Clinical laboratories that prepare blood and cell samples on robot lines lose time when a person has to load the centrifuge. They need a refrigerated swing-out centrifuge with a loading hatch that a separate robot arm can use around the clock, on a cart that one person can roll up to the line. People open the whole lid only to change the rotor or to clean. We expect to sell 200 a year.

The machine stands in a 23 °C laboratory, makes 60 runs a day on 300 days a year, and gets wet inside from condensate and spills. It takes 10 ml tubes of 15 mm diameter and plugs into a NEMA L6-20 outlet. Mains differ from site to site, between 200 and 240 V. It must meet IEC 61010-2-020, including containment of a burst rotor, and must not run with lid or hatch open.

| Need | Target or limit |
|---|---|
| Tubes per run | at least 70 |
| Acceleration at the tube's bottom | at least 3,800 g |
| Time to full speed | at most 90 s |
| Chamber at full speed | 4 °C or colder |
| Clear opening for the gripper | at least 150 × 180 mm |
| Repeatability of the presented tubes | ±1 mm |
| Hatch, opening or closing | at most 5 s |
| Closing force of the hatch | at most 150 N |
| Height of the opening's rim over the floor | adjustable from 770 to 870 mm |
| Floor space, castors turned any way, cord plugged in | at most 1,250 × 900 mm |
| Mass with cart | at most 250 kg |
| Hand force on the lid | at most 50 N |
| Life of the loaded rotor parts | at least 2 years |
| Supply | 230 V nominal, 1,800 W |
| Works cost with cart | at most €9,500 |

# The design

**What the tubes ask of the rotor**

I start at the tubes. Twenty bores at 18 mm pitch fit an octagonal adapter 98 mm across its flats, so four buckets take 80 tubes. I lay the rotor out for 4,500 rpm, but the cooling lets it run at 4,250. With the tube bottoms 194 mm from the axis, that gives 1.118 × 10⁻⁵ × 19.4 × 4,250² = 3,920 g.

A loaded bucket weighs about 1.55 kg, with its centre of mass near 168 mm when swung out. At 471 rad/s it pulls with 1.55 × 0.168 × 471² = 58 kN, or 29 kN on each of its two trunnions. The trunnion's shank is 22 mm thick and the load acts about 8 mm from its support: 29,000 × 8 / 1,045 = 220 MPa. The blend at its shoulder sees perhaps twice that, so trunnions and cross are hardened 42CrMo4.

The buckets could be steel, but their own mass makes most of the load and steel is nearly three times as dense. I mill them from 7075. I estimate 225 MPa at the worst place, and 225 × 1.44 = 324 MPa at a proof speed of 5,400 rpm. A belt round the rim keeps the ears from folding inward. The controller counts runs and asks for new buckets at 50,000.

Swung out, the buckets sweep a radius of 214 mm, so the bowl has 230. It is spun from 1 mm stainless steel. Round it stands a rolled ring of 6 mm steel, welded to a 5 mm deck. The rotor stores roughly ½ × 0.31 × 471² = 34 kJ, and the ring has to stop what flies.

**One motor to spin and to present**

A belt drive would let me put the motor aside, but its stretch lies between motor and tube when the robot waits, and the compressor needs that room. I drive the rotor directly. The same motor indexes the buckets under the hatch. With an encoder of 1,024 lines, an error of three steps would be 0.75 mm at the outermost tube; with 4,096 lines it is 0.19 mm. At full speed these come at 4,096 × 4,250 / 60 = 290,000 a second, so encoder and converter are bought for 500 kHz.

Loose in its pocket, an adapter could twist by 1.9° and move that tube 1.2 mm sideways. A close fit all round would jam when the plastic is warm. Two 6 mm pegs therefore stand on the bucket's floor, 12.7 mm from its middle, where the load presses the floor's inner face together and does not pull it. They are milled with the bucket and enter holes under the adapter, which has four, so that it goes in at any quarter turn. The holes are 0.15 mm wider than the pegs: 0.075 × 36 / 12.7 = 0.21 mm at that tube, and at most 0.3 with the tolerances.

Air drag takes about 700 W at 4,500 rpm, which is 700 / 471 = 1.5 N m. The motor gives 2.5 N m continuously and 5 at peak. With 0.31 kg m² to accelerate, I expect about 73 s to 4,250 rpm at the rated torque, which the converter's power limit lowers above 3,600 rpm. The shaft runs in a 6204 and a 6205, preloaded by a wave washer. The motor hangs by its upper shield on three rubber mounts and lifts out through the 250 mm hole in the bowl's floor.

**Cold against windage**

About 9 m of copper tube is wound tight on the bowl and soldered to it. I estimate that it draws 33 W/K. With refrigerant at −15 °C, 700 / 33 = 21 K would leave the chamber at 6 °C at 4,500 rpm, not 4. The drag's power grows with the cube of speed, so 4 °C should hold up to about 4,300 rpm. More cooling would use up the supply's 1,800 W, so the controller, which knows this rotor by its code, limits it to 4,250 rpm: 700 × (4,250 / 4,500)³ = 590 W, and 590 / 33 = 18 K leaves 3 °C. The tubes still get 3,920 g.

The condenser, rated at 1,500 W, gives off 590 + 450 = 1,040 W. Condenser, compressor and electrical units stand under the deck. A cabinet made 165 mm deeper, with the compressor at its rear, would need 815 + 165 = 980 mm with the cord plugged in, past the limit of 900.

**A hatch that stays out of the arm's way**

A hinged flap long enough for the gripper would stand about 200 mm up beside the arm. The hatch therefore slides forward by 242 mm, under the lid's skin. Acetal guides carry it, and steel keepers hold it down if the rotor bursts.

A worm gear motor turns a pinion of 30 mm pitch radius in a rack at 75 mm/s, so the travel takes 3.2 s. Seal and guides drag with under 30 N and the drive gives 55; its driver limits the current at 75 N. The worm holds the hatch without power. Two end switches stop it short of nylon stops.

The lid weighs 53 N m about its hinge. Over 613 mm to the handle that is 86 N, too much for one hand, so two 400 N gas struts carry it. With the hatch shut they outweigh it by about 5 to 10 N m over the whole swing, and an unlocked lid rises by itself; with the hatch open, lid and struts nearly balance over most of it. A small gear motor turns an eccentric with 9 mm throw, which slides a bar with two hooks over pins in the lid's strikers. Straight under each hook a post on the deck holds the bar.

**A cart that sets the height**

A flat tray over castors is simpler, but 100 mm of height adjustment needs long stems, and there is no room for these under a cabinet on 34 mm feet. I put the castors beside it. The machine stands in a trough 76 mm below two wings, and M20 stems rise through the wings into posts. The stems leave 88 mm to raise the tray and 82 to lower it. At the 250 kg limit, each castor carries 63 kg on a level floor. On a bad floor two diagonal castors could carry nearly all of it, up to 125 kg each, unless the tray twists enough to share the load. Castors for 100 kg would then be overloaded by a quarter, so I buy them for 125, still with 75 mm wheels; larger wheels would cost some of the height range. At the limit that leaves no margin, a weak spot to be tested; if the tray is too stiff, stronger castors must go in.

**Making 200 a year**

The cost aim rules out large tools. Frame, lid and cart are laser-cut, folded and welded steel, and the vents are turret punched. The sloping fascia is vacuum-formed ABS: an injection tool more than half a metre wide has too few parts to pay for it. That asks for 3° of draft and rounded edges. Motor parts are turned, the handle's end blocks are printed in PA12, and motor set, converter, compressor, struts and switches are bought.

**Wiring, assembly and service**

An autotransformer with taps matches the site's mains. The lid's cables cross close to the hinge axis. No two sockets on the control board take the same plug. Two lid switches and the lock's switch form two channels that remove the motor's torque, and an open hatch allows only 20 rpm.

The welded frame comes first, then cooling and electrical units. The bowl goes in with its coil and is foamed in place. Motor, lock bar, top plate, rotor, lid, the lock's drive and panels follow. In service the rotor comes off by one captive nut, and the motor mounts come out through the bowl. A hexagon key through the fascia opens the lock without power.

**Check against the brief**

- Tubes: met, 80.
- Acceleration: met, 3,920 g at 4,250 rpm.
- Time to speed: to be tested; I expect about 73 s.
- Chamber temperature: to be tested; I expect about 3 °C at 4,250 rpm, but both the drag and the coil's 33 W/K are estimates. That leaves 19 × 33 − 590 = 37 W for heat through walls, lid and motor, still to be worked out.
- Opening: met, 172 × 208 mm at its sides, where the bowl's curve cuts it shortest.
- Repeatability: to be tested with tubes in. At the outermost tube three encoder steps are 0.19 mm, the bucket can slide 0.3 mm along its trunnions, and the adapter has at most 0.3 mm of play on its pegs: 0.19 + 0.3 + 0.3 = 0.79 mm. The tubes' lean and any tilt of the hanging bucket come on top, with 0.21 mm left for them. Trunnion friction can hold a bucket askew: at a coefficient of 0.15 by up to 0.15 × 12.5 / 43 = 0.044 rad, or 2.5°, which alone lifts or lowers that tube by 36 × 0.044 = 1.6 mm. Smaller plays can't cure that; if the test shows it, the buckets need a detent that squares them at rest.
- Hatch time: met, 3.2 s.
- Hatch force: 75 N steadily, met; the peak on a hand is to be tested; past 150 N the hatch must run slower. If an end switch fails, the hatch hits its stop much harder.
- Rim height: met, 728 to 898 mm; at the very bottom the clamp's lever must be turned up to clear the floor.
- Floor space: met, 1,093 × about 815 mm.
- Mass: met, 221 kg. Whether one person can roll it isn't shown; the push needs measuring.
- Lid force: about 16 N before the gasket is squeezed; to be tested. The hand must squeeze it until the lid switches trip, and that force isn't known yet. If the total passes 50 N, a softer gasket is needed.
- Rotor life: to be tested; 50,000 runs at 18,000 a year are 2.8 years for the buckets; trunnions and cross still lack a fatigue sum.
- Supply: 1,150 + 450 + 54 + 58 = 1,712 W before the transformer's losses; to be tested. If these exceed 88 W, the converter's limit must come down.
- Standard and containment: to be tested. I expect the deck to begin to yield at about 10 kN under each lock post. The burst's load on ring, lid and hatch must be calculated before release; if the posts get more, the deck needs stiffening.
- Running with lid or hatch open: blocked by the switches; to be tested with the standard.
- Cost: not costed. Folded sheet, vacuum forming and catalogue drives serve it; a priced parts list has to settle it.

The bowl has no drain. A welded collar holds about a litre on its floor until someone wipes it out. How soon 60 runs a day fill it is not yet estimated; if it takes only days, a drain must be added.

design.py (build123d, millimetres) builds the pieces and their assembly, and ends with product, the parts list, where each made piece names the folder of its shop programs. Its other words: bodies: what moves as one, the first standing still; joins: how the copies of a body hold; joints: a tree, each at 0 in the pose drawn; stops: copies that meet at the end of a range; loops: pins that close a linkage; couples: gears, screws, belts and cables; followers: pushed along until they touch; cables: drawn only; order: each copy with the way it comes from, and how far; show: about six seconds of the product at work; along: threaded on before the wire is fixed; in_place: wound, tied or threaded where it sits; yearly: how many are made in a year; spec: the ratings, loads, sizes and flows of such a product; drives: what moves each axis; tools: tool points with their payload. Part 1 of 6:

FILE: design.py
"""Refrigerated swing-out centrifuge with a loading hatch for a robot, on a drop-centre cart."""

from math import atan2, copysign, cos, degrees, hypot, radians, sin, sqrt, tan

from build123d import *


UP, DOWN, LEFT, RIGHT, FRONT, BACK = (0, 0, 1), (0, 0, -1), (-1, 0, 0), (1, 0, 0), (0, -1, 0), (0, 1, 0)
SIDES = (-1, 1)
CUT = Mode.SUBTRACT
STANDING = (Align.CENTER, Align.CENTER, Align.MIN)
PITCH = {2: 0.4, 3: 0.5, 4: 0.7, 5: 0.8, 6: 1, 8: 1.25, 10: 1.5, 12: 1.75, 20: 2.5}  # metric coarse
CLEAR = {2: 2.4, 3: 3.4, 4: 4.5, 5: 5.5, 6: 6.6, 8: 9, 10: 11, 20: 22}  # clearance holes
CLINCH = {3: (4.2, 6.3, 1.5), 4: (5.4, 7.9, 2), 5: (6.4, 8.7, 2), 6: (8.7, 11, 4), 8: (10.5, 12.7, 5.5)}  # self-clinching nuts: hole, body, height

# Cart
TRAY_T, TRAY_BEND, TROUGH_HALF, TROUGH_Z, WING_Z = 8, 12, 308, 156, 232
TRAY_FRONT, TRAY_LENGTH, WING_END_R = -20, 666, 30
POST_X, POST_INSET, POST_D, POST_WALL, POST_H = 444, 66, 50, 2, 210
BOSS_D, BOSS_H, BOSS_TAP, POST_SCREW_Z = 45.6, 30, 7, 14
STEM_D, STEM_L, CASTOR_H, WHEEL_D, WHEEL_W, TRAIL = 20, 250, 110, 75, 25, 42
CASTOR_TURNS = (-74, 90, -20, 90)
COLLAR_D, COLLAR_H, COLLAR_HEIGHTS = 52, 13, (167, 167, 134, 167)  # run down their stems; a jam nut in each post keeps the height
TRAY_HOLES = ((143, 8, 10), (148, 45, 8))  # x, y, diameter
CLAMP_W, CLAMP_H, CLAMP_T, CLAMP_Y, CLAMP_Z = 110, 38, 6, -14, 172
ROD_D, ROD_L, ROD_THREAD_L = 16, 80, 18  # length
CLAMP_BLOCK, CLAMP_TAP, CLAMP_RELIEF = (56, 30, 28), 12, 4
FOOT_D, FOOT_H, FOOT_X, FOOT_Y = 50, 34, 222, 40

# Cabinet
WIDTH, DEPTH, HEIGHT, SKIN, PLATE = 554, 585, 654, 1.5, 3
HALF, INNER = WIDTH / 2, WIDTH / 2 - SKIN
BASE_Z, LID_Z = TROUGH_Z + FOOT_H, TROUGH_Z + HEIGHT
TOP_Z, RIM_H, RIM_SCREW = 749, 24, 14
UNDER_TOP = TOP_Z - PLATE
RETURN, SEAM, SIDE_TOP = 23.5, 1, TOP_Z - 2
SIDE_SEAM_Z, SIDE_SCREW_PITCH = 448, 166  # each side is two panels, which meet level with the fascia's lower edge
RAIL_EDGE = 10  # of the rail behind that seam, beyond its screws
RETURN_GAP, PANEL_SLOT = 0.4, (8, 5)  # room for the powder coat; the panels' upper slots take up the welded frame's scatter
SLOT, SLOT_PITCH, SLOT_COUNT, SLOT_Z = (60, 5), (66, 10), (7, 18), 119
GRILLE_H, GRILLE_SCREW_PITCH = 310, 150
REAR_VENT_Z = 170
KEY_SWITCH_X, ROCKER_X, SWITCH_Z, KEY_SWITCH_D, ROCKER = 135, 181, 434, 19, (46, 20)
INLET_X, SERIAL_X, SOCKET_Z, INLET = 110, -10, 245, (32, 25)
SERIAL, SERIAL_FLANGE, SERIAL_PITCH, JACK_THREAD, JACK_HOLE = (18.5, 10), (30.8, 12.5, 1), 25, (2.85, 0.635), 3.1  # DE-9 to IEC 60807-3, mounted from behind by 4-40 jack posts

# Frame and guard
AXIS_Y, DECK_Z, DECK_T, DECK_BEND, DECK_HALF, DECK_LIP, DECK_HOLE = 318, 475, 5, 6, 271, 45, 150
COLUMN, COLUMN_WALL, COLUMN_X, COLUMN_Y, COLUMN_VENT = 30, 3, 249, 34, 5
GUARD_R, GUARD_T = 258, 6
DECK_BACK = AXIS_Y + GUARD_R + GUARD_T  # flush with the guard ring: 1.5 before the rear panel take up the scatter of pan and deck
LUG_W, LUG_L, LUG_T, LUG_SCREW_R = 30, 28, 8, 279
BULKHEAD_HALF, BULKHEAD_Z, BULKHEAD_LIP = 268, 478, (160, 26)
BULKHEAD_BACK = SKIN + PLATE
DECK_WAY, WIDE_WAY, CODE_WAY_R = (-170, 72), (40, 34), 108
BULKHEAD_WAY, HARNESS_WAY, GROMMET_D = (-115, 640), (-183, 560), 20

# Fascia
FASCIA_T, FASCIA_SHEET, FASCIA_BACK, DRAFT, TOP_DRAFT, BLEND = 3, 4, -1, 3, 3, 3
SLOPE, CREST, CREST_R = 40, (-43, 747.5), 14
CONSOLE = (229, 0, -119, 18, 10)  # half width, depth under the slope, lower end along it, nose radius, edge radius
CHEEK = (275, -14, -106, 15, 9)
SKIRT_Y, SKIRT_Z, SKIRT_R, SKIRT_EDGE = -30, SIDE_SEAM_Z, 26, 6
RELEASE_X, RELEASE_D = 230, 7  # a hexagon key through this hole turns the lock when the power is off
BLOCK_D, SKIRT_BLOCK_AT, CHEEK_BLOCK_AT = 20, (225, 540), (243, 722)

# Control panel: x across, y up the slope, z out of it
PANEL_DOWN, BEZEL, BEZEL_T, BEZEL_R, BEZEL_RIM, FILM_T, OVERLAY_T = 50, (294, 86), 3, 3, 2, 0.5, 0.15
PANEL_WINDOW, PANEL_BOARD, PANEL_DEPTH, BOARD_T = (286, 76), (280, 72), 5.6, 1.6
DISPLAY_AT, DISPLAY_WINDOW, DISPLAY = (-28, 4), (191, 12), (200, 18)
SMALL_KEY, LARGE_KEY, LAMP_D, LAMP_INSET = (21.5, 13), (25, 14), 1.5, 3
# The keys are faced to 0.05, and lie 0.25 under the overlay: switch, bezel and key together scatter by 0.35, and it takes 0.5 to close a contact.
KEY_T, KEY_PLAY, KEY_TRAVEL, PANEL_PILOT = 3.9, 0.25, 0.25, (1.8, 5.6)
SMALL_KEYS = [(-110 + 32.7 * k, -22) for k in range(6)]
LARGE_KEYS = [(124, 23 * k) for k in (1, 0, -1)]
KEY_LAMPS = [(-1,), (), (), (-1,), (), (), (-1,), (-1,), SIDES]  # the ends at which each key has a lamp's window
KNOB_AT, KNOB_D, KNOB_H, KNOB_HOLE, KNOB_BORE = (89, 2), 25, 17, 20, 12.2
PANEL_SCREW_AT = [(-134, -30), (-134, 28), (-28, 28), (89, 28), (89, -28)]

# Chamber and cooling
BOWL_R, BOWL_T, BOWL_Z, BOWL_CORNER, BOWL_HOLE, BOWL_BRIM, BRIM_BEND = 230, 1, 540, 40, 125, 248, 4  # the motor's mounts come out through the hole
TOP_HOLE, GASKET_R, GASKET_H = BOWL_R + 6, BOWL_R + 12, 6.6  # soft sponge, squeezed by two fifths
UPSTAND_T, UPSTAND_H = 1.5, 12  # a collar is welded round that hole, so the floor holds a litre of melt water or spill until it is wiped out
BOOT_T, BOOT_CUFF, BOOT_STRETCH, BOOT_FOAM_T, BOOT_FOAM_STRETCH, CLIP_BAND = 3, 4, 1, 18, 1.5, (9, 0.6)  # a clip squeezes the bellows' cuff on the collar by a quarter; the foam under it keeps the motor's well dry
PROBE_R, PROBE_THREAD, PROBE_SEAL_T, PROBE_NUT, PROBE_STEM, PROBE_WAY, SENSOR_LEAD = 165, (8, 9), 1, (13, 4), (4, 12), (10, 4), 3  # its tip stands in the chamber's air, 15 under the buckets' sweep
# The thermostatic valve feeds only what the coil boils, 5 K superheated at the bulb; what drains from the coil after a stop is caught in the accumulator.
COIL_D, COIL_WALL, COIL_PITCH, COIL_Z, COIL_START, COIL_SWEEP = 9.5, 0.8, 24, 585, 140, 6 * 360 + 45
COIL_R = BOWL_R + BOWL_T + COIL_D / 2  # the turns lie tight on the wall, and the solder fills the wedge on each side of them
TAIL_BEND, TAIL_RUN, TAIL_Z, TAIL_WAY = 30, 42, 412, 16
LOWER_SWEEP, SPLICE_TURN, SPLICE_RUN, SPLICE_GAP = 3 * 360, 30, 40, 1  # two lengths of 6 m at most, coupled where a level run stands off the bowl
CONDENSER, CONDENSER_Y, CONDENSER_LIFT = (426, 66, 200), 12, 12
SHROUD_T, SHROUD_DEPTH, FAN_X, FAN_D, FAN_L, FAN_BORE, FAN_SCREW_R = 2, 24, 105, 172, 50, 147, 81
SHROUD_LAP, LAP_SCREW_ZS, LAP_THREAD = 14, (60, 165), 5  # the shroud's sides lap the condenser's end plates and are screwed to them, so that the fans cannot rock it
COMPRESSOR_AT, POT_D, POT_H, COMPRESSOR_FEET, COMPRESSOR_FOOT_H = (-140, 455), 165, 178, (190, 70), 22
SUCTION, LINE, SOCKET_DEPTH, LAGGING_T = (11, 0.7, 22), (6, 1, 14), 8, 6  # diameter, wall, bend radius
DRIER_D, DRIER_L, VALVE_L, BULB_L, BULB_STRAP, CAPILLARY = 19, 90, 40, 60, (10, 0.5), 2
ACCUMULATOR_AT, ACCUMULATOR, ACCUMULATOR_STUB, ACCUMULATOR_STUD = (-225, 345), (64, 150), (16, 12), (8, 13)  # stubs: from the middle, height
SUCTION_LOOP, DISCHARGE_LOOP = [(-10, 425), (-10, 557)], [(-140, 285), (-260, 285)]  # each mm that the compressor kicks gives 22 MPa at most in the one, 37 in the other

# Spindle
MOUNT_D, MOUNT_H, MOUNT_R, MOUNT_TURNS = 40, 30, 100, (90, 210, 330)
FLANGE_Z, FLANGE_T, FLANGE_R, FLANGE_ARM = DECK_Z + MOUNT_H, 8, 90, 40
MOTOR_R, MOTOR_L, STATOR_R, STATOR_SEAT, STACK_L, END_TURNS, MOTOR_SCREW_R = 70, 130, 60, 30, 70, 22, 65
STATOR_SHRINK, STATOR_KEY = 0.09, (6, 12, 3)  # the housing is warmed for the stator; a set screw stands so deep in a groove of the stack, and keys it
SHIELD_T, SPIGOT, NECK_R, NECK_H = 10, 3, 36, 87
BRIM_R, BRIM_SCREW_R = 88, 79  # the motor hangs by its upper shield, and lifts out through the bowl
HOUSING_TOP = FLANGE_Z + FLANGE_T
HOUSING_Z = HOUSING_TOP - MOTOR_L
SHIELD_Z, NECK_Z = HOUSING_Z - SHIELD_T, HOUSING_TOP + NECK_H
LOW_BEARING, TOP_BEARING = (20, 47, 14, 28.6), (25, 52, 15, 33.6)  # 6204 and 6205: bore, outside, width, inner ring
WAVE_H, BEARING_FLOOR = 2.4, 4
LOW_BEARING_Z, TOP_BEARING_Z = SHIELD_Z + BEARING_FLOOR, NECK_Z - WAVE_H - TOP_BEARING[2]
ENCODER_D, ENCODER_H, ENCODER_BORE, ENCODER_EAR = 58, 24, 12, 34
ARMATURE_R, ARMATURE_BORE, SHAFT_R = 34.5, 28, 15.5
SHAFT_Z, CONE_Z, CONE_D, CONE_L, CONE_TAPER, SHAFT_END, DOG_Z, DOG = SHIELD_Z - 32, 640, 24, 34, 5, 698, 627, (6, 40)
COVER_R, COVER_T, COVER_H, COVER_SCREW_R, SENSOR_WAY_R, SENSOR_TAB = 48, 5, 63, 31, 40, 8
COVER_TAP, ENCODER_TAP, MOTOR_LEAD, SENSOR_WAY = 9, 7, (45, 0), 5
SLEEVE_D, SLEEVE_HOLE, SLEEVE_HEAD = 6, 6.1, (9, 0.8)  # the cover's screws tighten on steel sleeves, whose heads hold the acetal down
MOTOR_CABLE, MOTOR_EARTH, EARTH_TAP = 11, (0, 52), 8  # screened: three phases and the thermistor's pair; the earth has a screw and a wire of its own
COVER_BORE, WEIR_R, WEIR_H, SLINGER_R, SLINGER_H, SLINGER_T, SLINGER_GAP, SLINGER_PRESS = 26, 14.5, 9, 17.5, 13, 5, 1, 0.04  # the slinger's skirt hangs over the cover's raised rim
SWAY_AT, SWAY_SENSOR, SWAY_STUD = (-48, 0), (16, 18), 5  # 115 under the mounts, where 10 g in one bucket shake the motor by 0.1 mm

TRUNNION_Z, TRUNNION_R, SAMPLE_R = 668, 125, 194
CROSS_T, CROSS_CORE, ARM_W, BAY_HALF, TINE_T, TINE_END, CROTCH, CROSS_FILLET = 40, 33, 18, 68, 30, 148, 116, 8
FORK_HOLE_R, FORK_HOLE_D = 122, 10
TRUNNION_D, TRUNNION_SHANK, TRUNNION_L, TRUNNION_BLEND, TRUNNION_PRESS = 25, 22, 12.2, 1, 0.04  # each carries 29 kN at 4500 rpm: 220 MPa in its shank, 430 in the blend
HUB_R, HUB_H, HUB_SPIGOT, HUB_SCREW_R, NUT_SEAT, CAP_R, CAP_T = 30, 26, 17, 23, 6, 29, 9
NUT_R, NUT_COLLAR_R, NUT_COLLAR, NUT_H, HEX_KEY = 8.5, 12, 5, 32, 5
COUNTERBORE = (9.5, 5)
MAGNET, MAGNET_R, MAGNET_TURNS = (6, 3), 23, (90, 240, 270)  # unevenly spaced: they name the rotor, and give it one home
BORE, BORE_PITCH, BORE_LEAD, ADAPTER_FLOOR, ADAPTER_FLATS, ADAPTER_LEAD = (15.1, 43), 18, 0.8, 4, 98, 4.5
ADAPTER_H, ADAPTER_Z = BORE[1] + ADAPTER_FLOOR, TRUNNION_R - SAMPLE_R - ADAPTER_FLOOR
PEG, PEG_HOLE, PEG_R = (6, 6), (6.15, 8, 1), BORE_PITCH / sqrt(2)  # two pegs on each bucket's floor key its adapter, between the bores; its four holes let it go in at any quarter turn
# Loaded and at 4500 rpm, a bucket has 150 MPa in its floor's blend, 215 in the root of its slots and 225 at most beside them; 325 at the proof speed.
# That is a mean life of a million runs. The controller counts them, and asks for new buckets at 50,000.
BUCKET_FLATS, BUCKET_POCKET, BUCKET_FLOOR, BUCKET_CHAMFER, BUCKET_CORNER, BUCKET_BLEND, POCKET_R, POCKET_LEAD = 111, 99, 10, 7, 8, 5, 12, 2
BELT_FLATS, BELT_Z, BUCKET_RIM, TAB_W, TAB_TOP = 123, -26, 0, 22, 14
EAR_X, EAR_TOP, EAR_R, SLOT_ROOT = BAY_HALF - 1, 29, 15, 4
EAR_CROWN, EAR_FOOT, EAR_BLEND = 18, 52, 11  # half widths at the top and on the rim
HANDLE_D, HANDLE_H, HANDLE_HEAD, HANDLE_THREAD, ADAPTER_TAP = 10, 72, (14, 6), 14, 17  # the robot's fingers close under the head
HANDLE_PIN_D, HANDLE_PIN_Z = 3, 30  # a pin through this hole draws the stem tight

# Lid
LID_FRONT, SHELL_Z, LINER_Z = -4, 762, 753
LINER_TOP = LINER_Z + PLATE
WINDOW_HALF, WINDOW_Y, WINDOW_LIP = 86, (320, 553), 8
HOOD_X, HOOD_Y, HOOD_H = (-260, -122), (255, 395), 39
BAR_D, BAR_WALL, BAR_OUT, BAR_Z, BAR_SOCKET = 18, 2, 39, 783, 18
GRIP_X, GRIP_W, GRIP_H, GRIP_BOSS, GRIP_NOSE, GRIP_BASE, GRIP_SCREW, GRIP_EDGE = 219, 49, 30, 7, 20, 6, 36, 1.8
HINGE_X, HINGE_Y, HINGE_Z, LID_OPENS = 228, 570, 766, 70
HINGE_FOOT, HINGE_SCREW_X, KNUCKLE_R, FORK_GAP, CHEEK_T, PIN_D, PIN_PLAY = (56, 18, 8), 21, 8, 20, 5, 8, 0.3
DOUBLER_W, DOUBLER_Y, DOUBLER_T, SPACER_L = 60, (-34, 7), 6, 4.5
HINGE_CUT, HINGE_CUT_Y, HINGE_NOTCH = (172, 260), 548, 12
# On the lid's stop the struts give 26 N m, against 16.5 of its weight, or 19 with the hatch open; shut, they give 59 against 53.
STRUT_SPARE, STRUT_ARM, STRUT_Y, STRUT_SLOT, SLOT_Y = 0.2, 62, 490, (58, 22), 520
LINER_GAP, PIN_END_PLAY = 0.7, 1.5  # room for the powder coat and for the scatter of bends and welds
SHELL_SHIM, REAR_GAP = (4.3, 12, 0, 0.5), 0.6  # at the rear screws, shims that are picked to suit fill that room
CEILING_R, CEILING_T, LID_FOAM_T = BOWL_R - 4, 1, 10

# Hatch and its drive
HATCH_HALF, HATCH_Y, HATCH_Z, HATCH_TRAVEL = 130, (308, 562), LINER_TOP + 3, 242
HATCH_TOP = HATCH_Z + PLATE
HATCH_COVER, HATCH_FOAM_T, HATCH_NOTCH = (190, 253), 18, (98, 500)  # the cover is flush with the closing edge, and blunts it
LEAD_IN, LEAD_IN_ANGLE = 1.2, 30  # the hatch's rear edge rides up on the seal
STOP_X, STOP_D, STOP_H = 88, 12, 6  # beside the flag, so that a hatch that skews in its guides still works the end switches
FLAG_X, FLAG_Y, FLAG_H, FLAG_BEND, FLAG_LAP = 108, (505, 517), 23, 4, 1  # the flag is bent up in the plate's notch; each of its edges works an end switch, whose lever reaches past it
SWITCH_PLATE, SWITCH_PLATE_XS, SWITCH_PLATE_H = (28, 2), (-16, 19, 38), 17  # it steps up from the liner, and holds its switch over the keeper
SWITCH_SLOT_AT, SWITCH_SET = (30, 7), 2  # each end switch is set in its plate's slots, so far either way
PORT_Y, PORT_D, PORT_SLEEVE, PORT_HOLE, PORT_BORE, GLASS = 486, 28, 24, 24.3, 17, (20, 3)
PANE, PANE_LEDGE, PORT_BOSS_D, PORT_SOCKET = (20, 10), (2, 4), 30, 4  # a fragment drives the pane against the ledge of a welded boss; both lie flush with the plate, and slide over the seal
GUIDE_X, GUIDE_W, GUIDE_H, GUIDE_Y, GUIDE_PLAY, GUIDE_SCREW_X = 119, 25, 8, (60, 570), 0.3, 18  # steel keepers on the guides hold the hatch down against a burst
GUIDE_SCREW_YS, GUIDE_FIXED_Y, GUIDE_SLOT = (45, 105, 165, 240), 45, 8  # one round hole fixes each guide; the acetal grows 0.9 at the farthest of its slots
MODULE, TEETH, RACK_TEETH, RACK_BAR, BACKLASH, PINION_AT = 1.5, 40, 56, 15, 0.15, (-145, 315)
PINION_Z, PINION_W, PINION_HUB = 768, 9, (20, 8)
STANDOFF_L = 30

# Lid lock
LOCK_X, LOCK_Z, THROW, ECCENTRIC_D, ECCENTRIC_Y = RELEASE_X, 676, 9, 32, (6, 40)
JOURNAL_D, JOURNAL_PLAY, JOURNAL_LEAD_IN = 12, 0.1, 0.5  # the eccentric's front end runs in the bulkhead, so that the bar does not bend the gear motor's shaft
BRACKET_HOLE = 6.5  # in these holes the lock's bracket finds its place to the journal
# Straight under each hook a pin holds the bar in the fork of a post, which is welded on the deck. Each bears 10 kN; then the deck begins to give.
BAR_Y, BAR_T, LOCK_BAR_Z, LOCK_BAR_H, HOOK_NECK, HOOK_TOP = 25, 6, 689, 40, 26, 740
LOCK_POST, LOCK_FORK, YOKE_PLAY = (15, 25), 7, 1.5  # the play takes up the welded frame's scatter
STRIKER_X, STRIKER_W, STRIKER_Y, STRIKER_Z, STRIKER_PIN_Z, STRIKER_PIN = 175, 16, (7, 42), 711, 720, 8
TONGUE, TONGUE_ROOT, SWITCH_GUARD = (5, 14), 3, (-18, -10, 2)  # each striker's tongue works a lid switch, down a slit behind the bulkhead that is too narrow for a finger
LOCK_MOTOR_Y, LOCK_BRACKET_W, LOCK_BRACKET_Z = 47, 44, (606, 632, 698)
HOOK_RAMP = 3  # it pulls the lid down; the lid's switches trip 2 before it is home
PIN_PRESS = 0.02  # of the dowel pins

# Electrical units on the base, none under the hole in the deck
TRANSFORMER_AT, TRANSFORMER, TRANSFORMER_SEAT = (140, 450), (180, 90), 70
CONVERTER_AT, CONVERTER = (205, 260), (80, 140, 150)
SUPPLY_AT, SUPPLY = (-135, 250), (97, 129, 30)
RESISTOR_AT, RESISTOR = (15, 185), (40, 165, 20)  # across the fans' stream
RELAY_AT, RELAY = (140, 200), (45, 60, 23)
FILTER_AT, FILTER = (20, 470), (50, 85, 40)
STRIP_AT, STRIP = (104, 280), (22, 90, 18)
UNIT_EAR, UNIT_EAR_T, CONDENSER_FOOT = 14, 2, 7  # all but the brazed-in condenser and its shroud are screwed down from above
EARTH_XS, EARTH_Y, MOTOR_BOND_AT, BOND_AT, REAR_BOND_AT = (60, 0, -60), 555, (-20, 365), (60, 460), (40, 245)  # each earth wire has a stud of its own

# Control board, on the bulkhead's front under the fascia, where nothing drips
CONTROL_BOARD, CONTROL_AT, CONTROL_LIFT, CONTROL_INSET = (160, 100), (0, 655), 8, 5
SOCKETS = {"supply": (68, -41), "standstill": (55, -41), "converter": (38, -41), "relay": (16, -41), "serial": (-3, -41), "key": (-21, -41), "probe": (-36, -41), "imbalance": (-49, -41), "code": (-63, -41),
           "hatch motor": (53, 41), "hatch shut": (69, 41), "hatch open": (39, 41), "lock motor": (5, 41), "locked": (23, 41), "left lid": (-15, 41), "right lid": (-40, 41), "panel": (-60, 41)}
PANEL_SOCKET = (-85, 24)

# Catalogue units
GAS_SPRING_EYES_L = 285  # length extended, between the eyes' middles
GAS_SPRING_EYES_STROKE = 100  # stroke
GAS_SPRING_EYES_ROD = 8  # rod diameter
GAS_SPRING_EYES_TUBE = 18  # tube diameter
GAS_SPRING_EYES_BODY = 142  # tube length
GAS_SPRING_EYES_PIN = 8.1  # hole in the eye
GAS_SPRING_EYES_EYE = 16  # eye's outer diameter
GAS_SPRING_EYES_T = 10  # eye's thickness
GAS_SPRING_EYES_END = 20  # eye's middle to its shoulder

ROLLER_SWITCH_HX = -8.6  # lever's hinge along x
ROLLER_SWITCH_HY = 7.6  # lever's hinge above the mounting holes
ROLLER_SWITCH_REACH = 16  # lever's length from its hinge
ROLLER_SWITCH_LIFT = 12.5  # lever's slope at rest
ROLLER_SWITCH_WIDE = 3.6  # lever width
ROLLER_SWITCH_ROLLER = 4.8  # roller diameter
ROLLER_SWITCH_RISE = 3.4  # roller's axis above the lever
ROLLER_SWITCH_L = 19.8  # case length
ROLLER_SWITCH_H = 10.2  # case height
ROLLER_SWITCH_T = 6.4  # case thickness
ROLLER_SWITCH_BELOW = 2.9  # mounting holes above the case's foot
ROLLER_SWITCH_PITCH = 9.5  # between the mounting holes
ROLLER_SWITCH_HOLE = 2.35  # mounting hole
ROLLER_SWITCH_PX = -2.5  # plunger from the middle, along x
ROLLER_SWITCH_PD = 2  # plunger diameter
ROLLER_SWITCH_TX = [-8, 0.8, 8]  # terminals along x
ROLLER_SWITCH_TERM_W = 3.2  # terminal width
ROLLER_SWITCH_TERM_L = 6.4  # terminal length
ROLLER_SWITCH_TERM_T = 0.5  # terminal thickness
ROLLER_SWITCH_EYE = 1.6  # hole in the terminal

LID_SWITCH_L = 27.8  # body length
LID_SWITCH_H = 15.9  # body height
LID_SWITCH_T = 10.3  # body thickness
LID_SWITCH_HOLE = 3.1  # mounting holes
LID_SWITCH_HX = 22.2  # holes' distance along the body
LID_SWITCH_HY = 10.3  # holes' distance across the body
LID_SWITCH_PLUNGER = 6.3  # plunger's place along the body, from its middle
LID_SWITCH_FREE = 10.75  # plunger's top above the body's middle, free
LID_SWITCH_TAB = 4.8  # width of the push-on terminals
LID_SWITCH_TAB_T = 0.5  # terminals' thickness
LID_SWITCH_TAB_L = 8  # terminals' length
LID_SWITCH_HINGE = -11.5  # lever's hinge along the body, from its middle
LID_SWITCH_TILT = 6.89  # lever's slope when free
LID_SWITCH_LEVER = 50  # lever's length from its hinge to its tip

CABLE_GLAND_D = 20  # entry thread, major diameter
CABLE_GLAND_TL = 7  # length of the entry thread
CABLE_GLAND_S = 24  # spanner size of body and dome nut
CABLE_GLAND_H = 24  # height above the panel, tightened
CABLE_GLAND_HEX = 5.8  # height of the body's hexagon
CABLE_GLAND_NECK = 20.5  # neck inside the dome nut
CABLE_GLAND_SEAL = 16.9  # outside of the seal
CABLE_GLAND_CMAX = 13  # thickest cable
CABLE_GLAND_PITCH = 1.5  # pitch of the entry thread

# In the floor of one tommy hole, a set screw with a brass tip locks each collar on its stem
SET_SCREW_BRASS_D = 6  # thread, major diameter
SET_SCREW_BRASS_L = 6  # length with the tip
SET_SCREW_BRASS_PITCH = 1  # thread pitch, coarse
SET_SCREW_BRASS_KEY = 3  # hexagon socket, across flats
SET_SCREW_BRASS_SOCKET = 2  # socket depth
SET_SCREW_BRASS_TIP = 2.9  # tip diameter
SET_SCREW_BRASS_OUT = 1.4  # how far the tip stands out
SET_SCREW_BRASS_IN = 1.4  # how deep the tip sits in the screw

WORM_GEAR_MOTOR_BOX_L = 58  # gearbox length
WORM_GEAR_MOTOR_BOX_W = 40  # gearbox width
WORM_GEAR_MOTOR_BOX_H = 33  # gearbox height
WORM_GEAR_MOTOR_END = 18  # from the shaft to the gearbox's far end
WORM_GEAR_MOTOR_MOTOR = 31.5  # motor diameter
WORM_GEAR_MOTOR_MOTOR_L = 52  # motor length
WORM_GEAR_MOTOR_SHAFT = 8  # output shaft's diameter
WORM_GEAR_MOTOR_OUT = 15  # shaft beyond the mounting face
WORM_GEAR_MOTOR_FLAT = 7  # shaft across its flat
WORM_GEAR_MOTOR_FLAT_L = 12  # length of the flat
WORM_GEAR_MOTOR_BACK = 0  # shaft beyond the other side (0 = one shaft end)
WORM_GEAR_MOTOR_BOSS = 13  # diameter of the bush round the shaft
WORM_GEAR_MOTOR_BOSS_H = 1  # height of that bush
WORM_GEAR_MOTOR_HX = 48  # fixing holes, along the gearbox
WORM_GEAR_MOTOR_HY = 30  # fixing holes, across
WORM_GEAR_MOTOR_SCREW = 4  # fixing thread, metric coarse
WORM_GEAR_MOTOR_DEEP = 6  # depth of the thread

TACT_SWITCH_W = 6  # body, both ways
TACT_SWITCH_H = 4.3  # height of the button's top over the board
TACT_SWITCH_HB = 3.5  # height of the body over the board
TACT_SWITCH_BUTTON = 3.5  # button diameter
TACT_SWITCH_RIM = 4.3  # height of the button's round part; below H if a square head for a cap stands on it
TACT_SWITCH_SQ = 0.0  # side of the square head, 0 if none
TACT_SWITCH_PX = 8  # terminals apart along x, middle of hole or pad
TACT_SWITCH_PY = 4.5  # terminals apart along y
TACT_SWITCH_LEG = 0.7  # terminal width
TACT_SWITCH_PIN = 0  # terminal length below the board's top, 0 for surface mount
TACT_SWITCH_SPAN = 9  # width over the terminals

ROTARY_ENCODER_W = 12  # body width
ROTARY_ENCODER_DEEP = 12  # body length, across the rows of pins
ROTARY_ENCODER_H = 6.5  # from the board to the seat behind the panel
ROTARY_ENCODER_BUSH = 7  # bush's thread, 0.75 pitch
ROTARY_ENCODER_BUSH_L = 5  # bush's length
ROTARY_ENCODER_SHAFT = 6  # shaft's diameter
ROTARY_ENCODER_SHAFT_L = 15  # shaft's end above the seat
ROTARY_ENCODER_FLAT = 4.5  # shaft across its flat
ROTARY_ENCODER_FLAT_L = 7  # flat's length
ROTARY_ENCODER_PINS = [(-2.5, -7.5), (0, -7.5), (2.5, -7.5)]  # pins' places: A, C, B
ROTARY_ENCODER_LUG = 5.6  # holding lugs' distance from the axis, along x

CLAMPING_LEVER_L = 92  # lever length, from the axis to the tip
CLAMPING_LEVER_D = 10  # thread diameter
CLAMPING_LEVER_STUD = 25  # stud length below the seat
CLAMPING_LEVER_HUB = 25  # hub diameter
CLAMPING_LEVER_COLLAR = 18.5  # diameter of the insert's seat
CLAMPING_LEVER_SEAT = 9  # height of the insert below the hub
CLAMPING_LEVER_HH = 36  # height of the hub's top over the seat
CLAMPING_LEVER_H = 54  # height of the lever's tip over the seat
CLAMPING_LEVER_LIFT = 4.5  # lift that frees the teeth


# Places

def seats(points, out):
    """Places whose z points along out: where screw heads bear, or holes start."""
    return [Plane(tuple(p), z_dir=out).location for p in points]


def ring(r, turns, z=0, about=(0, 0)):
    return [(about[0] + r * cos(radians(a)), about[1] + r * sin(radians(a)), z) for a in turns]


def slope_point(along, out):
    """y and z of a point so far up the console's slope from its crest, and so far out of it."""
    s, c = sin(radians(SLOPE)), cos(radians(SLOPE))
    return CREST[0] + along * s - out * c, CREST[1] + along * c + out * s


def point(place, x=0, y=0, z=0):
    return tuple((place * Pos(x, y, z)).position)


def swung(hinge, angle):
    """A switch's lever, pressed by so many degrees."""
    return hinge * Rot(Z=-angle) * hinge.inverse()


def behind(screws, grip):
    """Where the nuts of these screws bear."""
    return [at * Pos(Z=-grip) * Rot(X=180) for at in screws]


AXIS, QUARTERS, DIAGONALS = (0, AXIS_Y), (0, 90, 180, 270), (45, 135, 225, 315)
TRAY_Y = TRAY_FRONT + TRAY_LENGTH / 2
POSTS = [(sx * POST_X, TRAY_Y + sy * (TRAY_LENGTH / 2 - POST_INSET)) for sx in SIDES for sy in SIDES]
AT_POSTS = [Pos(x, y, WING_Z) * Rot(Z=90 if y < TRAY_Y else -90 - copysign(30, x)) for x, y in POSTS]
AT_CASTORS = [Pos(x, y, CASTOR_H) * Rot(Z=a) for (x, y), a in zip(POSTS, CASTOR_TURNS)]
AT_COLLARS = [Pos(x, y, z) * Rot(Z=-60) for (x, y), z in zip(POSTS, COLLAR_HEIGHTS)]
AT_COLLAR_SCREWS = [at * Pos(STEM_D / 2, 0, COLLAR_H / 2) * Rot(Y=90) for at in AT_COLLARS]
AT_TRAY, AT_BASE, AT_DECK, AT_TOP = Pos(0, TRAY_Y, TROUGH_Z - TRAY_T), Pos(Z=BASE_Z), Pos(Z=DECK_Z - DECK_T), Pos(Z=TOP_Z)
ROD_END = CLAMP_Y + CLAMP_T + ROD_L
AT_CLAMP_BLOCK = Pos(0, ROD_END + CLAMP_BLOCK[1] / 2, BASE_Z - CLAMP_BLOCK[2])
FEET = [(sx * FOOT_X, y) for sx in SIDES for y in (FOOT_Y, DEPTH - FOOT_Y)]
FLOOR_Z = BASE_Z + PLATE
AT_SIDES = [Pos(0, DEPTH / 2, BASE_Z) * Rot(Z=a) * Pos(HALF, 0, 0) for a in (180, 0)]
AT_GRILLE, AT_REAR, AT_BULKHEAD = Pos(Z=BASE_Z), Pos(0, DEPTH, BASE_Z), Pos(0, SKIN, BULKHEAD_Z)
AT_PANEL = Pos(0, *slope_point(-PANEL_DOWN, 0)) * Rot(X=90 - SLOPE)
AT_PANEL_BOARD = AT_PANEL * Pos(Z=-PANEL_DEPTH - BOARD_T)
AT_KEYS = [AT_PANEL * Pos(*p) for p in SMALL_KEYS + LARGE_KEYS]
LAMPS = [(x + end * (size[0] / 2 - LAMP_INSET), y) for (x, y), size, ends in zip(SMALL_KEYS + LARGE_KEYS, [SMALL_KEY] * 6 + [LARGE_KEY] * 3, KEY_LAMPS) for end in ends]
AT_CONTROL = Plane((CONTROL_AT[0], SKIN - CONTROL_LIFT, CONTROL_AT[1]), RIGHT, FRONT).location
AT_AXIS = Pos(*AXIS)
AT_HOUSING, AT_UPPER_SHIELD, AT_LOWER_SHIELD, AT_FLANGE = (Pos(*AXIS, z) for z in (HOUSING_Z, HOUSING_TOP, SHIELD_Z, FLANGE_Z))
AT_STATOR, AT_SHAFT, AT_COVER = (Pos(*AXIS, z) for z in (HOUSING_Z + STATOR_SEAT, SHAFT_Z, NECK_Z))
AT_SLINGER, AT_SWAY = AT_COVER * Pos(Z=COVER_T + WEIR_H + SLINGER_GAP + SLINGER_T - SLINGER_H), AT_LOWER_SHIELD * Pos(*SWAY_AT) * Rot(X=180)
AT_STATOR_KEY = AT_STATOR * Pos(STATOR_R - STATOR_KEY[2] + STATOR_KEY[1], 0, STACK_L / 2) * Rot(Y=90)
CROSS_Z, CROSS_TOP = TRUNNION_Z - CROSS_T / 2, TRUNNION_Z + CROSS_T / 2
AT_CROSS, AT_HUB, AT_CAP = (Pos(*AXIS, z) for z in (TRUNNION_Z, CROSS_Z - HUB_H, CROSS_TOP))
AT_BUCKETS = [AT_CROSS * Rot(Z=a) * Pos(0, TRUNNION_R, 0) for a in QUARTERS]
AT_TRUNNIONS = [at * Rot(Y=-90 * s) * Pos(Z=-BAY_HALF) for at in AT_BUCKETS for s in SIDES]
CEILING_Z = LINER_Z - LID_FOAM_T - CEILING_T
AT_LINER, AT_SHELL, AT_CEILING, AT_LID_FOAM = (Pos(Z=z) for z in (LINER_Z, LID_Z, CEILING_Z, CEILING_Z + CEILING_T))
HATCH_MID = sum(HATCH_Y) / 2
AT_HATCH = Pos(0, HATCH_MID, HATCH_Z)
HATCH_FACE = HATCH_TOP + 2 * HATCH_FOAM_T + SKIN
RACK_X = PINION_AT[0] + MODULE * TEETH / 2
TOOTH = MODULE * radians(180)
AT_RACK = Pos(RACK_X, PINION_AT[1] - 2.5 * TOOTH, HATCH_TOP)
AT_DRIVE_PLATE = Pos(*PINION_AT, LINER_TOP + STANDOFF_L)
AT_HATCH_MOTOR = AT_DRIVE_PLATE * Pos(Z=PLATE) * Rot(X=180)
AT_GUIDES = [Pos(0, sum(GUIDE_Y) / 2, LINER_TOP) * Rot(Z=a) * Pos(GUIDE_X, 0, 0) for a in (180, 0)]
AT_GRIPS = [Pos(0, LID_FRONT, BAR_Z) * Rot(Y=a) * Pos(GRIP_X, 0, 0) for a in (180, 0)]
AT_HINGES = [Pos(s * HINGE_X, HINGE_Y, TOP_Z) for s in SIDES]
AT_STRIKERS = [Pos(s * STRIKER_X, 0, STRIKER_Z) for s in SIDES]
BAR_MID, BAR_TOP = BAR_Y + BAR_T / 2, LOCK_BAR_Z + LOCK_BAR_H / 2
AT_LOCK_POSTS = [Pos(s * STRIKER_X, BAR_MID, DECK_Z) for s in SIDES]
AT_LOCK_PINS = seats([(s * STRIKER_X, BAR_MID - LOCK_POST[1] / 2, LOCK_BAR_Z) for s in SIDES], FRONT)
AT_LOCK = Plane((LOCK_X, 0, LOCK_Z), RIGHT, FRONT).location
AT_LOCK_BRACKET = Pos(LOCK_X, BULKHEAD_BACK, LOCK_Z)
AT_LOCK_MOTOR = AT_LOCK * Pos(Z=-LOCK_MOTOR_Y)
FORK_XS = [s * HINGE_X + k * (FORK_GAP + CHEEK_T) / 2 for s in SIDES for k in SIDES]

# The struts stand rod down. With the lid on its stop they are at their free length, and are pinned or changed there without force.
STRUT_TOP = (HINGE_Y - STRUT_ARM, HINGE_Z)
STRUT_OPEN = Vector(-STRUT_ARM, 0).rotate(Axis.Z, -LID_OPENS) + Vector(HINGE_Y, HINGE_Z)
STRUT_Z = STRUT_OPEN.Y - sqrt((GAS_SPRING_EYES_L - STRUT_SPARE) ** 2 - (STRUT_OPEN.X - STRUT_Y) ** 2)
STRUT_WAY = Vector(0, STRUT_Y - STRUT_TOP[0], STRUT_Z - STRUT_TOP[1])
STRUT_IN = GAS_SPRING_EYES_L - STRUT_WAY.length
AT_STRUTS = [Plane((s * HINGE_X, *STRUT_TOP), STRUT_WAY, RIGHT).location for s in SIDES]
PIN_GRIP = FORK_GAP + 2 * CHEEK_T
AT_PINS = [seats([(s * (HINGE_X + out * PIN_GRIP / 2), y, z)], (s * out, 0, 0))[0] for y, z, out in ((HINGE_Y, HINGE_Z, 1), (*STRUT_TOP, -1), (STRUT_Y, STRUT_Z, 1)) for s in SIDES]

# Each switch's lever lies toward its own y. The lock's roller switch is set in the play of its screws, to midway between its switching point and its stop.
# The hatch's end switches, shut and open, are of the lid's kind: their long levers let the hatch run out before it reaches a stop.
ROLLER_PRESS, ROLLER_SWING, LID_SWITCH_PRESS, HATCH_SWITCH_PRESS, LID_SWITCH_SWING = 9, 10.5, 6, 6.5, 6.8  # degrees
ROLLER_HINGE, LID_SWITCH_PIVOT = Pos(ROLLER_SWITCH_HX, ROLLER_SWITCH_HY, ROLLER_SWITCH_T / 2), Pos(LID_SWITCH_HINGE, LID_SWITCH_H / 2 + 0.25, LID_SWITCH_T / 2)
ROLLER_X, PRESSED, _ = point(ROLLER_HINGE * Rot(Z=ROLLER_SWITCH_LIFT - ROLLER_PRESS) * Pos(ROLLER_SWITCH_REACH, ROLLER_SWITCH_RISE) * Rot(Z=ROLLER_PRESS - ROLLER_SWITCH_LIFT), y=ROLLER_SWITCH_ROLLER / 2)
LID_SWITCH_TIP, FLAG_TOUCH = (point(LID_SWITCH_PIVOT * Rot(Z=LID_SWITCH_TILT - pressed), LID_SWITCH_LEVER - lap, 0.9) for pressed, lap in ((LID_SWITCH_PRESS, 0), (HATCH_SWITCH_PRESS, FLAG_LAP)))
AT_SWITCH_PLATES = [Pos(FLAG_X + FLAG_TOUCH[0], y, LINER_TOP + SWITCH_PLATE_H) for y in (FLAG_Y[1] + FLAG_TOUCH[1], FLAG_Y[0] - HATCH_TRAVEL - FLAG_TOUCH[1])]
AT_HATCH_SWITCHES = [AT_SWITCH_PLATES[0] * Rot(Z=180), AT_SWITCH_PLATES[1] * Pos(Z=LID_SWITCH_T) * Rot(Y=180)]
HATCH_SWITCH_STATES = (HATCH_SWITCH_PRESS, 0)
AT_LOCK_SWITCH = Plane((LOCK_X - THROW - ECCENTRIC_D / 2 - PRESSED, BULKHEAD_BACK, LOCK_Z - ROLLER_X), UP, BACK).location
AT_LID_SWITCHES = [Plane((s * STRIKER_X - LID_SWITCH_TIP[0], BULKHEAD_BACK + LID_SWITCH_T, STRIKER_Z - TONGUE[1] - LID_SWITCH_TIP[1]), RIGHT, FRONT).location for s in SIDES]

# Cooling circuit
AT_CONDENSER = Pos(0, CONDENSER_Y, FLOOR_Z)
SHROUD_Y = CONDENSER_Y + CONDENSER[1] + SHROUD_DEPTH
AT_SHROUD = Pos(0, SHROUD_Y, FLOOR_Z)
FAN_Z = FLOOR_Z + CONDENSER_LIFT + CONDENSER[2] / 2
AT_FANS = [Plane((s * FAN_X, SHROUD_Y, FAN_Z), RIGHT, BACK).location for s in SIDES]

AT_COMPRESSOR = Pos(*COMPRESSOR_AT, FLOOR_Z)
STUB_X = -CONDENSER[0] / 2 - 12
HOT_STUB, LIQUID_STUB = (STUB_X, 76, 400), (STUB_X, 110, 240)  # mouths, which look up
SUCTION_STUB, DISCHARGE_STUB = (COMPRESSOR_AT[0], COMPRESSOR_AT[1] + 102, 330), (COMPRESSOR_AT[0], COMPRESSOR_AT[1] - 100, 310)
UPPER_SWEEP, SPLICE_CORNER = COIL_SWEEP - LOWER_SWEEP - SPLICE_TURN, COIL_R * tan(radians(SPLICE_TURN / 2))
LOWER_RISE, UPPER_RISE = (COIL_PITCH * sweep / 360 for sweep in (LOWER_SWEEP, UPPER_SWEEP))
AT_COIL, ON_TO_UPPER = Pos(*AXIS, COIL_Z) * Rot(Z=COIL_START), Pos(Z=LOWER_RISE) * Rot(Z=LOWER_SWEEP + SPLICE_TURN)
AT_COUPLING = AT_COIL * ON_TO_UPPER * Pos(COIL_R, -SPLICE_RUN) * Rot(X=90)
SUCTION_TAIL = point(AT_AXIS * Rot(Z=COIL_START), COIL_R, -TAIL_BEND, TAIL_Z)
INLET_TAIL = point(AT_AXIS * Rot(Z=COIL_START + COIL_SWEEP), COIL_R, TAIL_RUN + TAIL_BEND, TAIL_Z)
DRIER_Z, VALVE_Z = LIQUID_STUB[2] - SOCKET_DEPTH, TAIL_Z + SOCKET_DEPTH - VALVE_L
AT_ACCUMULATOR, AT_PROBE = Pos(*ACCUMULATOR_AT, FLOOR_Z), Pos(0, AXIS_Y - PROBE_R, BOWL_Z)
MOUTH_Z, RETURN_Z, LOOP_Z = ACCUMULATOR[1] + ACCUMULATOR_STUB[1], 388, 445


def pipe_run(start, level, end, loop=()):
    """Corners of a pipe that rises from start to a level, runs across, by way of a loop's corners, and ends upright at end."""
    return [Vector(start), *[Vector(*at[:2], level) for at in (start, *loop, end)], Vector(end)]


RETURN_RUN = pipe_run(point(AT_ACCUMULATOR, 0, ACCUMULATOR_STUB[0], MOUTH_Z - SOCKET_DEPTH), RETURN_Z, (*SUCTION_TAIL[:2], TAIL_Z + SOCKET_DEPTH))
SUCTION_RUN = pipe_run(point(AT_ACCUMULATOR, 0, -ACCUMULATOR_STUB[0], MOUTH_Z - SOCKET_DEPTH), LOOP_Z, (*SUCTION_STUB[:2], SUCTION_STUB[2] - SOCKET_DEPTH), SUCTION_LOOP)
DISCHARGE_RUN = pipe_run((*DISCHARGE_STUB[:2], DISCHARGE_STUB[2] - SOCKET_DEPTH), 425, (*HOT_STUB[:2], HOT_STUB[2] - SOCKET_DEPTH), DISCHARGE_LOOP)
AT_BULB = Plane((RETURN_RUN[1] + RETURN_RUN[2]) / 2 + Vector(UP) * SUCTION[0], UP, RETURN_RUN[1] - RETURN_RUN[2]).location  # it lies on top of the return pipe
LIQUID_RUN = pipe_run((*LIQUID_STUB[:2], DRIER_Z + DRIER_L - SOCKET_DEPTH), 350, (*INLET_TAIL[:2], VALVE_Z + SOCKET_DEPTH))

# Screws: the place of each head
LOW_ROW, HIGH_ROW = BASE_Z + RIM_SCREW, TOP_Z - RIM_SCREW
ACROSS = [GRILLE_SCREW_PITCH * k for k in (-1.5, -0.5, 0.5, 1.5)]
ALONG = [DEPTH / 2 + SIDE_SCREW_PITCH * k for k in (-1.5, -0.5, 0.5, 1.5)]
SIDE_SCREWS, SEAM_SCREWS = ([seat for s in SIDES for seat in seats([(s * HALF, y, z) for y in ALONG for z in rows], (s, 0, 0))]
                            for rows in ((LOW_ROW, HIGH_ROW), (SIDE_SEAM_Z - RIM_SCREW, SIDE_SEAM_Z + RIM_SCREW)))
REAR_SCREWS = seats([(x, DEPTH, z) for x in ACROSS for z in (LOW_ROW, HIGH_ROW)], BACK)
GRILLE_SCREWS = seats([(x, 0, LOW_ROW) for x in ACROSS], FRONT)
GRILLE_TOP_SCREWS = seats([(s * GRILLE_SCREW_PITCH, 0, BASE_Z + GRILLE_H - 8) for s in SIDES], FRONT)
BULKHEAD_SCREWS = seats([(x, SKIN, DECK_Z + 32) for x in ACROSS], FRONT)
LUG_SCREWS = seats(ring(LUG_SCREW_R, DIAGONALS, TOP_Z, AXIS), UP)
TOP_SCREWS = seats([(x, 19, TOP_Z) for x in (-140, 0, 140)], UP)
HINGE_SCREWS = [at * Pos(s * HINGE_SCREW_X, 0, -PLATE - DOUBLER_T) * Rot(X=180) for at in AT_HINGES for s in SIDES]
FASCIA_SCREWS = seats([(s * x, BULKHEAD_BACK, z) for x, z in (SKIRT_BLOCK_AT, CHEEK_BLOCK_AT) for s in SIDES], BACK)
PANEL_SCREWS = [AT_PANEL_BOARD * Pos(*p) * Rot(X=180) for p in PANEL_SCREW_AT]
CONTROL_HOLES = [(sx * (CONTROL_BOARD[0] / 2 - CONTROL_INSET), sy * (CONTROL_BOARD[1] / 2 - 4 * CONTROL_INSET)) for sx in SIDES for sy in SIDES]
BOARD_POSTS = [AT_CONTROL * Pos(*p, -CONTROL_LIFT) for p in CONTROL_HOLES]
BOARD_SCREWS = [AT_CONTROL * Pos(*p, BOARD_T) for p in CONTROL_HOLES]
MOUNTS = ring(MOUNT_R, MOUNT_TURNS, DECK_Z, AXIS)
MOUNT_LOW_SCREWS = seats(ring(MOUNT_R, MOUNT_TURNS, DECK_Z - DECK_T, AXIS), DOWN)
MOUNT_TOP_SCREWS = seats(ring(MOUNT_R, MOUNT_TURNS, HOUSING_TOP, AXIS), UP)
BRIM_SCREWS = seats(ring(BRIM_SCREW_R, range(0, 360, 60), HOUSING_TOP + SHIELD_T, AXIS), UP)
MOTOR_TOP_SCREWS = seats(ring(MOTOR_SCREW_R, DIAGONALS, HOUSING_TOP + SHIELD_T, AXIS), UP)
MOTOR_LOW_SCREWS = seats(ring(MOTOR_SCREW_R, DIAGONALS, SHIELD_Z, AXIS), DOWN)
ENCODER_SCREWS = seats(ring(ENCODER_EAR, (90, 270), SHIELD_Z - 2, AXIS), DOWN)
COVER_SCREWS = seats(ring(COVER_SCREW_R, DIAGONALS, NECK_Z + COVER_T, AXIS), UP)
SENSOR_SCREW = seats([(0, AXIS_Y - COVER_SCREW_R, NECK_Z + COVER_T + SENSOR_TAB)], UP)
HUB_SCREWS = seats(ring(HUB_SCREW_R, DIAGONALS, CROSS_TOP + CAP_T - COUNTERBORE[1], AXIS), UP)
CONDENSER_SCREWS = seats([(s * (CONDENSER[0] / 2 - 13), CONDENSER_Y + y, BASE_Z) for s in SIDES for y in (10, CONDENSER[1] - 10)], DOWN)
SHROUD_SCREWS = seats([(x, SHROUD_Y + 13, BASE_Z) for x in (-180, -60, 60, 180)], DOWN)
LAP_SCREWS = [at for s in SIDES for at in seats([(s * (CONDENSER[0] / 2 + SHROUD_T), SHROUD_Y - SHROUD_DEPTH - SHROUD_LAP / 2, FLOOR_Z + z) for z in LAP_SCREW_ZS], (s, 0, 0))]
FAN_SCREWS = [at * Pos(p) for at in AT_FANS for p in ring(FAN_SCREW_R, DIAGONALS, 4)]
COMPRESSOR_SCREWS = [AT_COMPRESSOR * Pos(sx * COMPRESSOR_FEET[0] / 2, sy * COMPRESSOR_FEET[1] / 2, COMPRESSOR_FOOT_H) for sx in SIDES for sy in SIDES]
AT_UNITS = [Pos(*at, FLOOR_Z) * Rot(Z=90 * (at == RESISTOR_AT)) for at in (CONVERTER_AT, SUPPLY_AT, RESISTOR_AT, RELAY_AT, FILTER_AT, STRIP_AT)]
UNIT_SIZES = (CONVERTER, SUPPLY, RESISTOR, RELAY, FILTER, STRIP)
UNIT_SCREWS = [at * Pos(0, s * (size[1] + UNIT_EAR) / 2, UNIT_EAR_T) for at, size in zip(AT_UNITS, UNIT_SIZES) for s in SIDES]
TRANSFORMER_SCREW = seats([(*TRANSFORMER_AT, FLOOR_Z + TRANSFORMER_SEAT)], UP)
AT_EARTHS = [*[Pos(x, EARTH_Y, FLOOR_Z) for x in EARTH_XS], Pos(*MOTOR_BOND_AT, FLOOR_Z),
             Plane((BOND_AT[0], SKIN, BOND_AT[1]), RIGHT, BACK).location, Plane((REAR_BOND_AT[0], DEPTH - SKIN, REAR_BOND_AT[1]), RIGHT, FRONT).location]
EARTH_SCREWS = behind(AT_EARTHS[:4], PLATE) + behind(AT_EARTHS[4:], SKIN)  # base, grille behind the skirt, rear panel
AT_MOTOR_EARTH = AT_LOWER_SHIELD * Pos(*MOTOR_EARTH) * Rot(X=180)
CLAMP_SCREWS = [AT_CLAMP_BLOCK * Pos(s * 18, 0, CLAMP_BLOCK[2] + PLATE) for s in SIDES]
POST_SCREWS = [at * Pos(POST_D / 2, 0, POST_SCREW_Z) * Rot(Y=90) for at in AT_POSTS]
GRIP_SCREWS = [at * Pos(GRIP_SCREW, -GRIP_BASE, 0) * Rot(X=90) for at in AT_GRIPS]
SHELL_SCREWS = seats([(s * x, DEPTH, BAR_Z) for s in SIDES for x in (90, 145)], BACK)
GUIDE_SCREWS = [at * Pos(GUIDE_SCREW_X, s * y, GUIDE_H + PLATE) for at in AT_GUIDES for s in SIDES for y in GUIDE_SCREW_YS]
CEILING_SCREWS = seats([(s * x, y, CEILING_Z) for s in SIDES for x, y in ((100, 135), (210, AXIS_Y), (100, 330), (100, 485))], DOWN)
RACK_SCREWS = [AT_RACK * Pos(8, y, RACK_BAR) for y in (25, 130, 235)]
STOP_SCREWS = seats([(STOP_X, y, LINER_TOP + STOP_H) for y in (HATCH_Y[1] + STOP_D / 2, HATCH_Y[0] - HATCH_TRAVEL - STOP_D / 2)], UP)
STANDOFFS = [AT_DRIVE_PLATE * Pos(x, s * 42, -STANDOFF_L) for x in (-5, -50) for s in SIDES]
STANDOFF_SCREWS = [at * Pos(Z=STANDOFF_L + PLATE) for at in STANDOFFS] + [at * Pos(Z=-PLATE) * Rot(X=180) for at in STANDOFFS]
WORM_HOLES = [(x, s * 15) for x in (-35, 13) for s in SIDES]
WORM_SCREWS = [AT_HATCH_MOTOR * Pos(*p, PLATE) for p in WORM_HOLES]
STRIKER_SCREWS = seats([(s * STRIKER_X, y, LINER_TOP) for s in SIDES for y in (STRIKER_Y[0] + 7, STRIKER_Y[1] - 6)], UP)
BRACKET_SCREWS = seats([(LOCK_X + s * 12, SKIN, LOCK_BRACKET_Z[0] + 9) for s in SIDES], FRONT)
PLANET_HOLES = ring(14, DIAGONALS)
LOCK_MOTOR_SCREWS = [AT_LOCK_MOTOR * Pos(x, y, PLATE) for x, y, _ in PLANET_HOLES]
SWITCH_SCREWS = [at * Pos(s * LID_SWITCH_HX / 2, way * s * LID_SWITCH_HY / 2, LID_SWITCH_T) for at, way in zip(AT_SWITCH_PLATES, SIDES) for s in SIDES]
LOCK_SWITCH_SCREWS = [AT_LOCK_SWITCH * Pos(s * ROLLER_SWITCH_PITCH / 2, 0, ROLLER_SWITCH_T) for s in SIDES]
LID_SWITCH_SCREWS = [at * Pos(s * LID_SWITCH_HX / 2, -s * LID_SWITCH_HY / 2, -SWITCH_GUARD[2]) * Rot(X=180) for at in AT_LID_SWITCHES for s in SIDES]
SWITCH_PLATE_SCREWS = [at * Pos(SWITCH_SLOT_AT[0], s * SWITCH_SLOT_AT[1], SWITCH_PLATE[1] - SWITCH_PLATE_H) for at in AT_SWITCH_PLATES for s in SIDES]
SOCKET_SCREWS = seats([(INLET_X + s * (INLET[0] / 2 + 5), DEPTH + 2, SOCKET_Z) for s in SIDES], BACK)
JACK_POSTS = seats([(SERIAL_X + s * SERIAL_PITCH / 2, DEPTH, SOCKET_Z) for s in SIDES], BACK)

# Self-clinching nuts
BASE_NUTS, TOP_NUTS = behind(SIDE_SCREWS[::2] + REAR_SCREWS[::2] + GRILLE_SCREWS, SKIN + PLATE), behind(SIDE_SCREWS[1::2] + REAR_SCREWS[1::2], SKIN + PLATE)
BULKHEAD_NUTS, BRACKET_NUTS, SOCKET_NUTS = behind(TOP_SCREWS, 2 * PLATE), behind(BRACKET_SCREWS, 2 * PLATE), behind(SOCKET_SCREWS, 2 + SKIN)
SHROUD_NUTS = behind(FAN_SCREWS, 4 + SHROUD_T) + behind(SHROUD_SCREWS, PLATE + SHROUD_T)
COMPRESSOR_NUTS, TRANSFORMER_NUT = behind(COMPRESSOR_SCREWS, COMPRESSOR_FOOT_H + PLATE), behind(TRANSFORMER_SCREW, TRANSFORMER_SEAT + PLATE)
SHELL_NUTS, HANDLE_NUTS = behind(SHELL_SCREWS, SKIN + REAR_GAP + PLATE), behind(GRIP_SCREWS, GRIP_BASE + SKIN + PLATE)


# Features

def block(x0, x1, y0, y1, z0, z1, mode=Mode.ADD):
    add(Solid.make_box(abs(x1 - x0), abs(y1 - y0), abs(z1 - z0), Plane((min(x0, x1), min(y0, y1), min(z0, z1)))), mode=mode)


def rods(points, d, length, along=UP, mode=Mode.ADD):
    add([Solid.make_cylinder(d / 2, length, Plane(tuple(p), z_dir=along)) for p in points], mode=mode)


def holes(places, d, own=Location(), depth=12, skip=0):
    """Holes under the given places, in a piece that stands at own."""
    add([Solid.make_cylinder(d / 2, depth, Plane(own.inverse() * at * Pos(Z=-skip - depth))) for at in places], mode=CUT)


def blind_threads(places, m, depth, own=Location(), skip=0):
    """Tapped blind holes, drilled three pitches deeper."""
    holes(places, m, own, depth, skip)
    holes(places, round(m - PITCH[m], 1), own, depth + 3 * PITCH[m], skip)


def countersinks(places, d, size, own=Location()):
    """Chamfers at the mouths of holes."""
    add([Solid.make_cone(d / 2, d / 2 + size, size, Plane(own.inverse() * at * Pos(Z=-size))) for at in places], mode=CUT)


def turned(profile, mode=Mode.ADD):
    """Revolves (r, z) points about z; a third number rounds that corner."""
    with BuildSketch(Plane.XZ) as half:
        rounded_outline(profile)
    revolve(half.sketch, Axis.Z, mode=mode)


def rounded_outline(corners, mode=Mode.ADD):
    """A polygon in the sketch; a third number rounds that corner."""
    face = Face(Wire.make_polygon([c[:2] for c in corners]))
    for x, y, r in (c for c in corners if len(c) > 2):
        face = face.fillet_2d(r, [face.vertices().sort_by_distance((x, y, 0))[0]])
    add(face if face.normal_at().Z > 0 else -face, mode=mode)


def flange(start, end, out, up, height, t, r=None, ears=0):
    """A square bend from the outer face's edge, start to end, and its leg; ears carry the leg on into the corners."""
    r = (r or t) + t
    plane = Plane(start, out, Vector(out).cross(Vector(up)))
    run = Vector(end) - Vector(start)
    with BuildSketch(plane) as bend:
        with Locations((0, r)):
            Circle(r)
            Circle(r - t, mode=CUT)
        Rectangle(r, r, align=Align.MIN, mode=Mode.INTERSECT)
    extrude(bend.sketch, run.length, run.normalized())
    with BuildSketch(plane.shift_origin(start).offset(-ears * plane.z_dir.dot(run.normalized()))) as leg:
        with Locations((r - t, r)):
            Rectangle(t, height - r, align=Align.MIN)
    extrude(leg.sketch, run.length + 2 * ears, run.normalized())
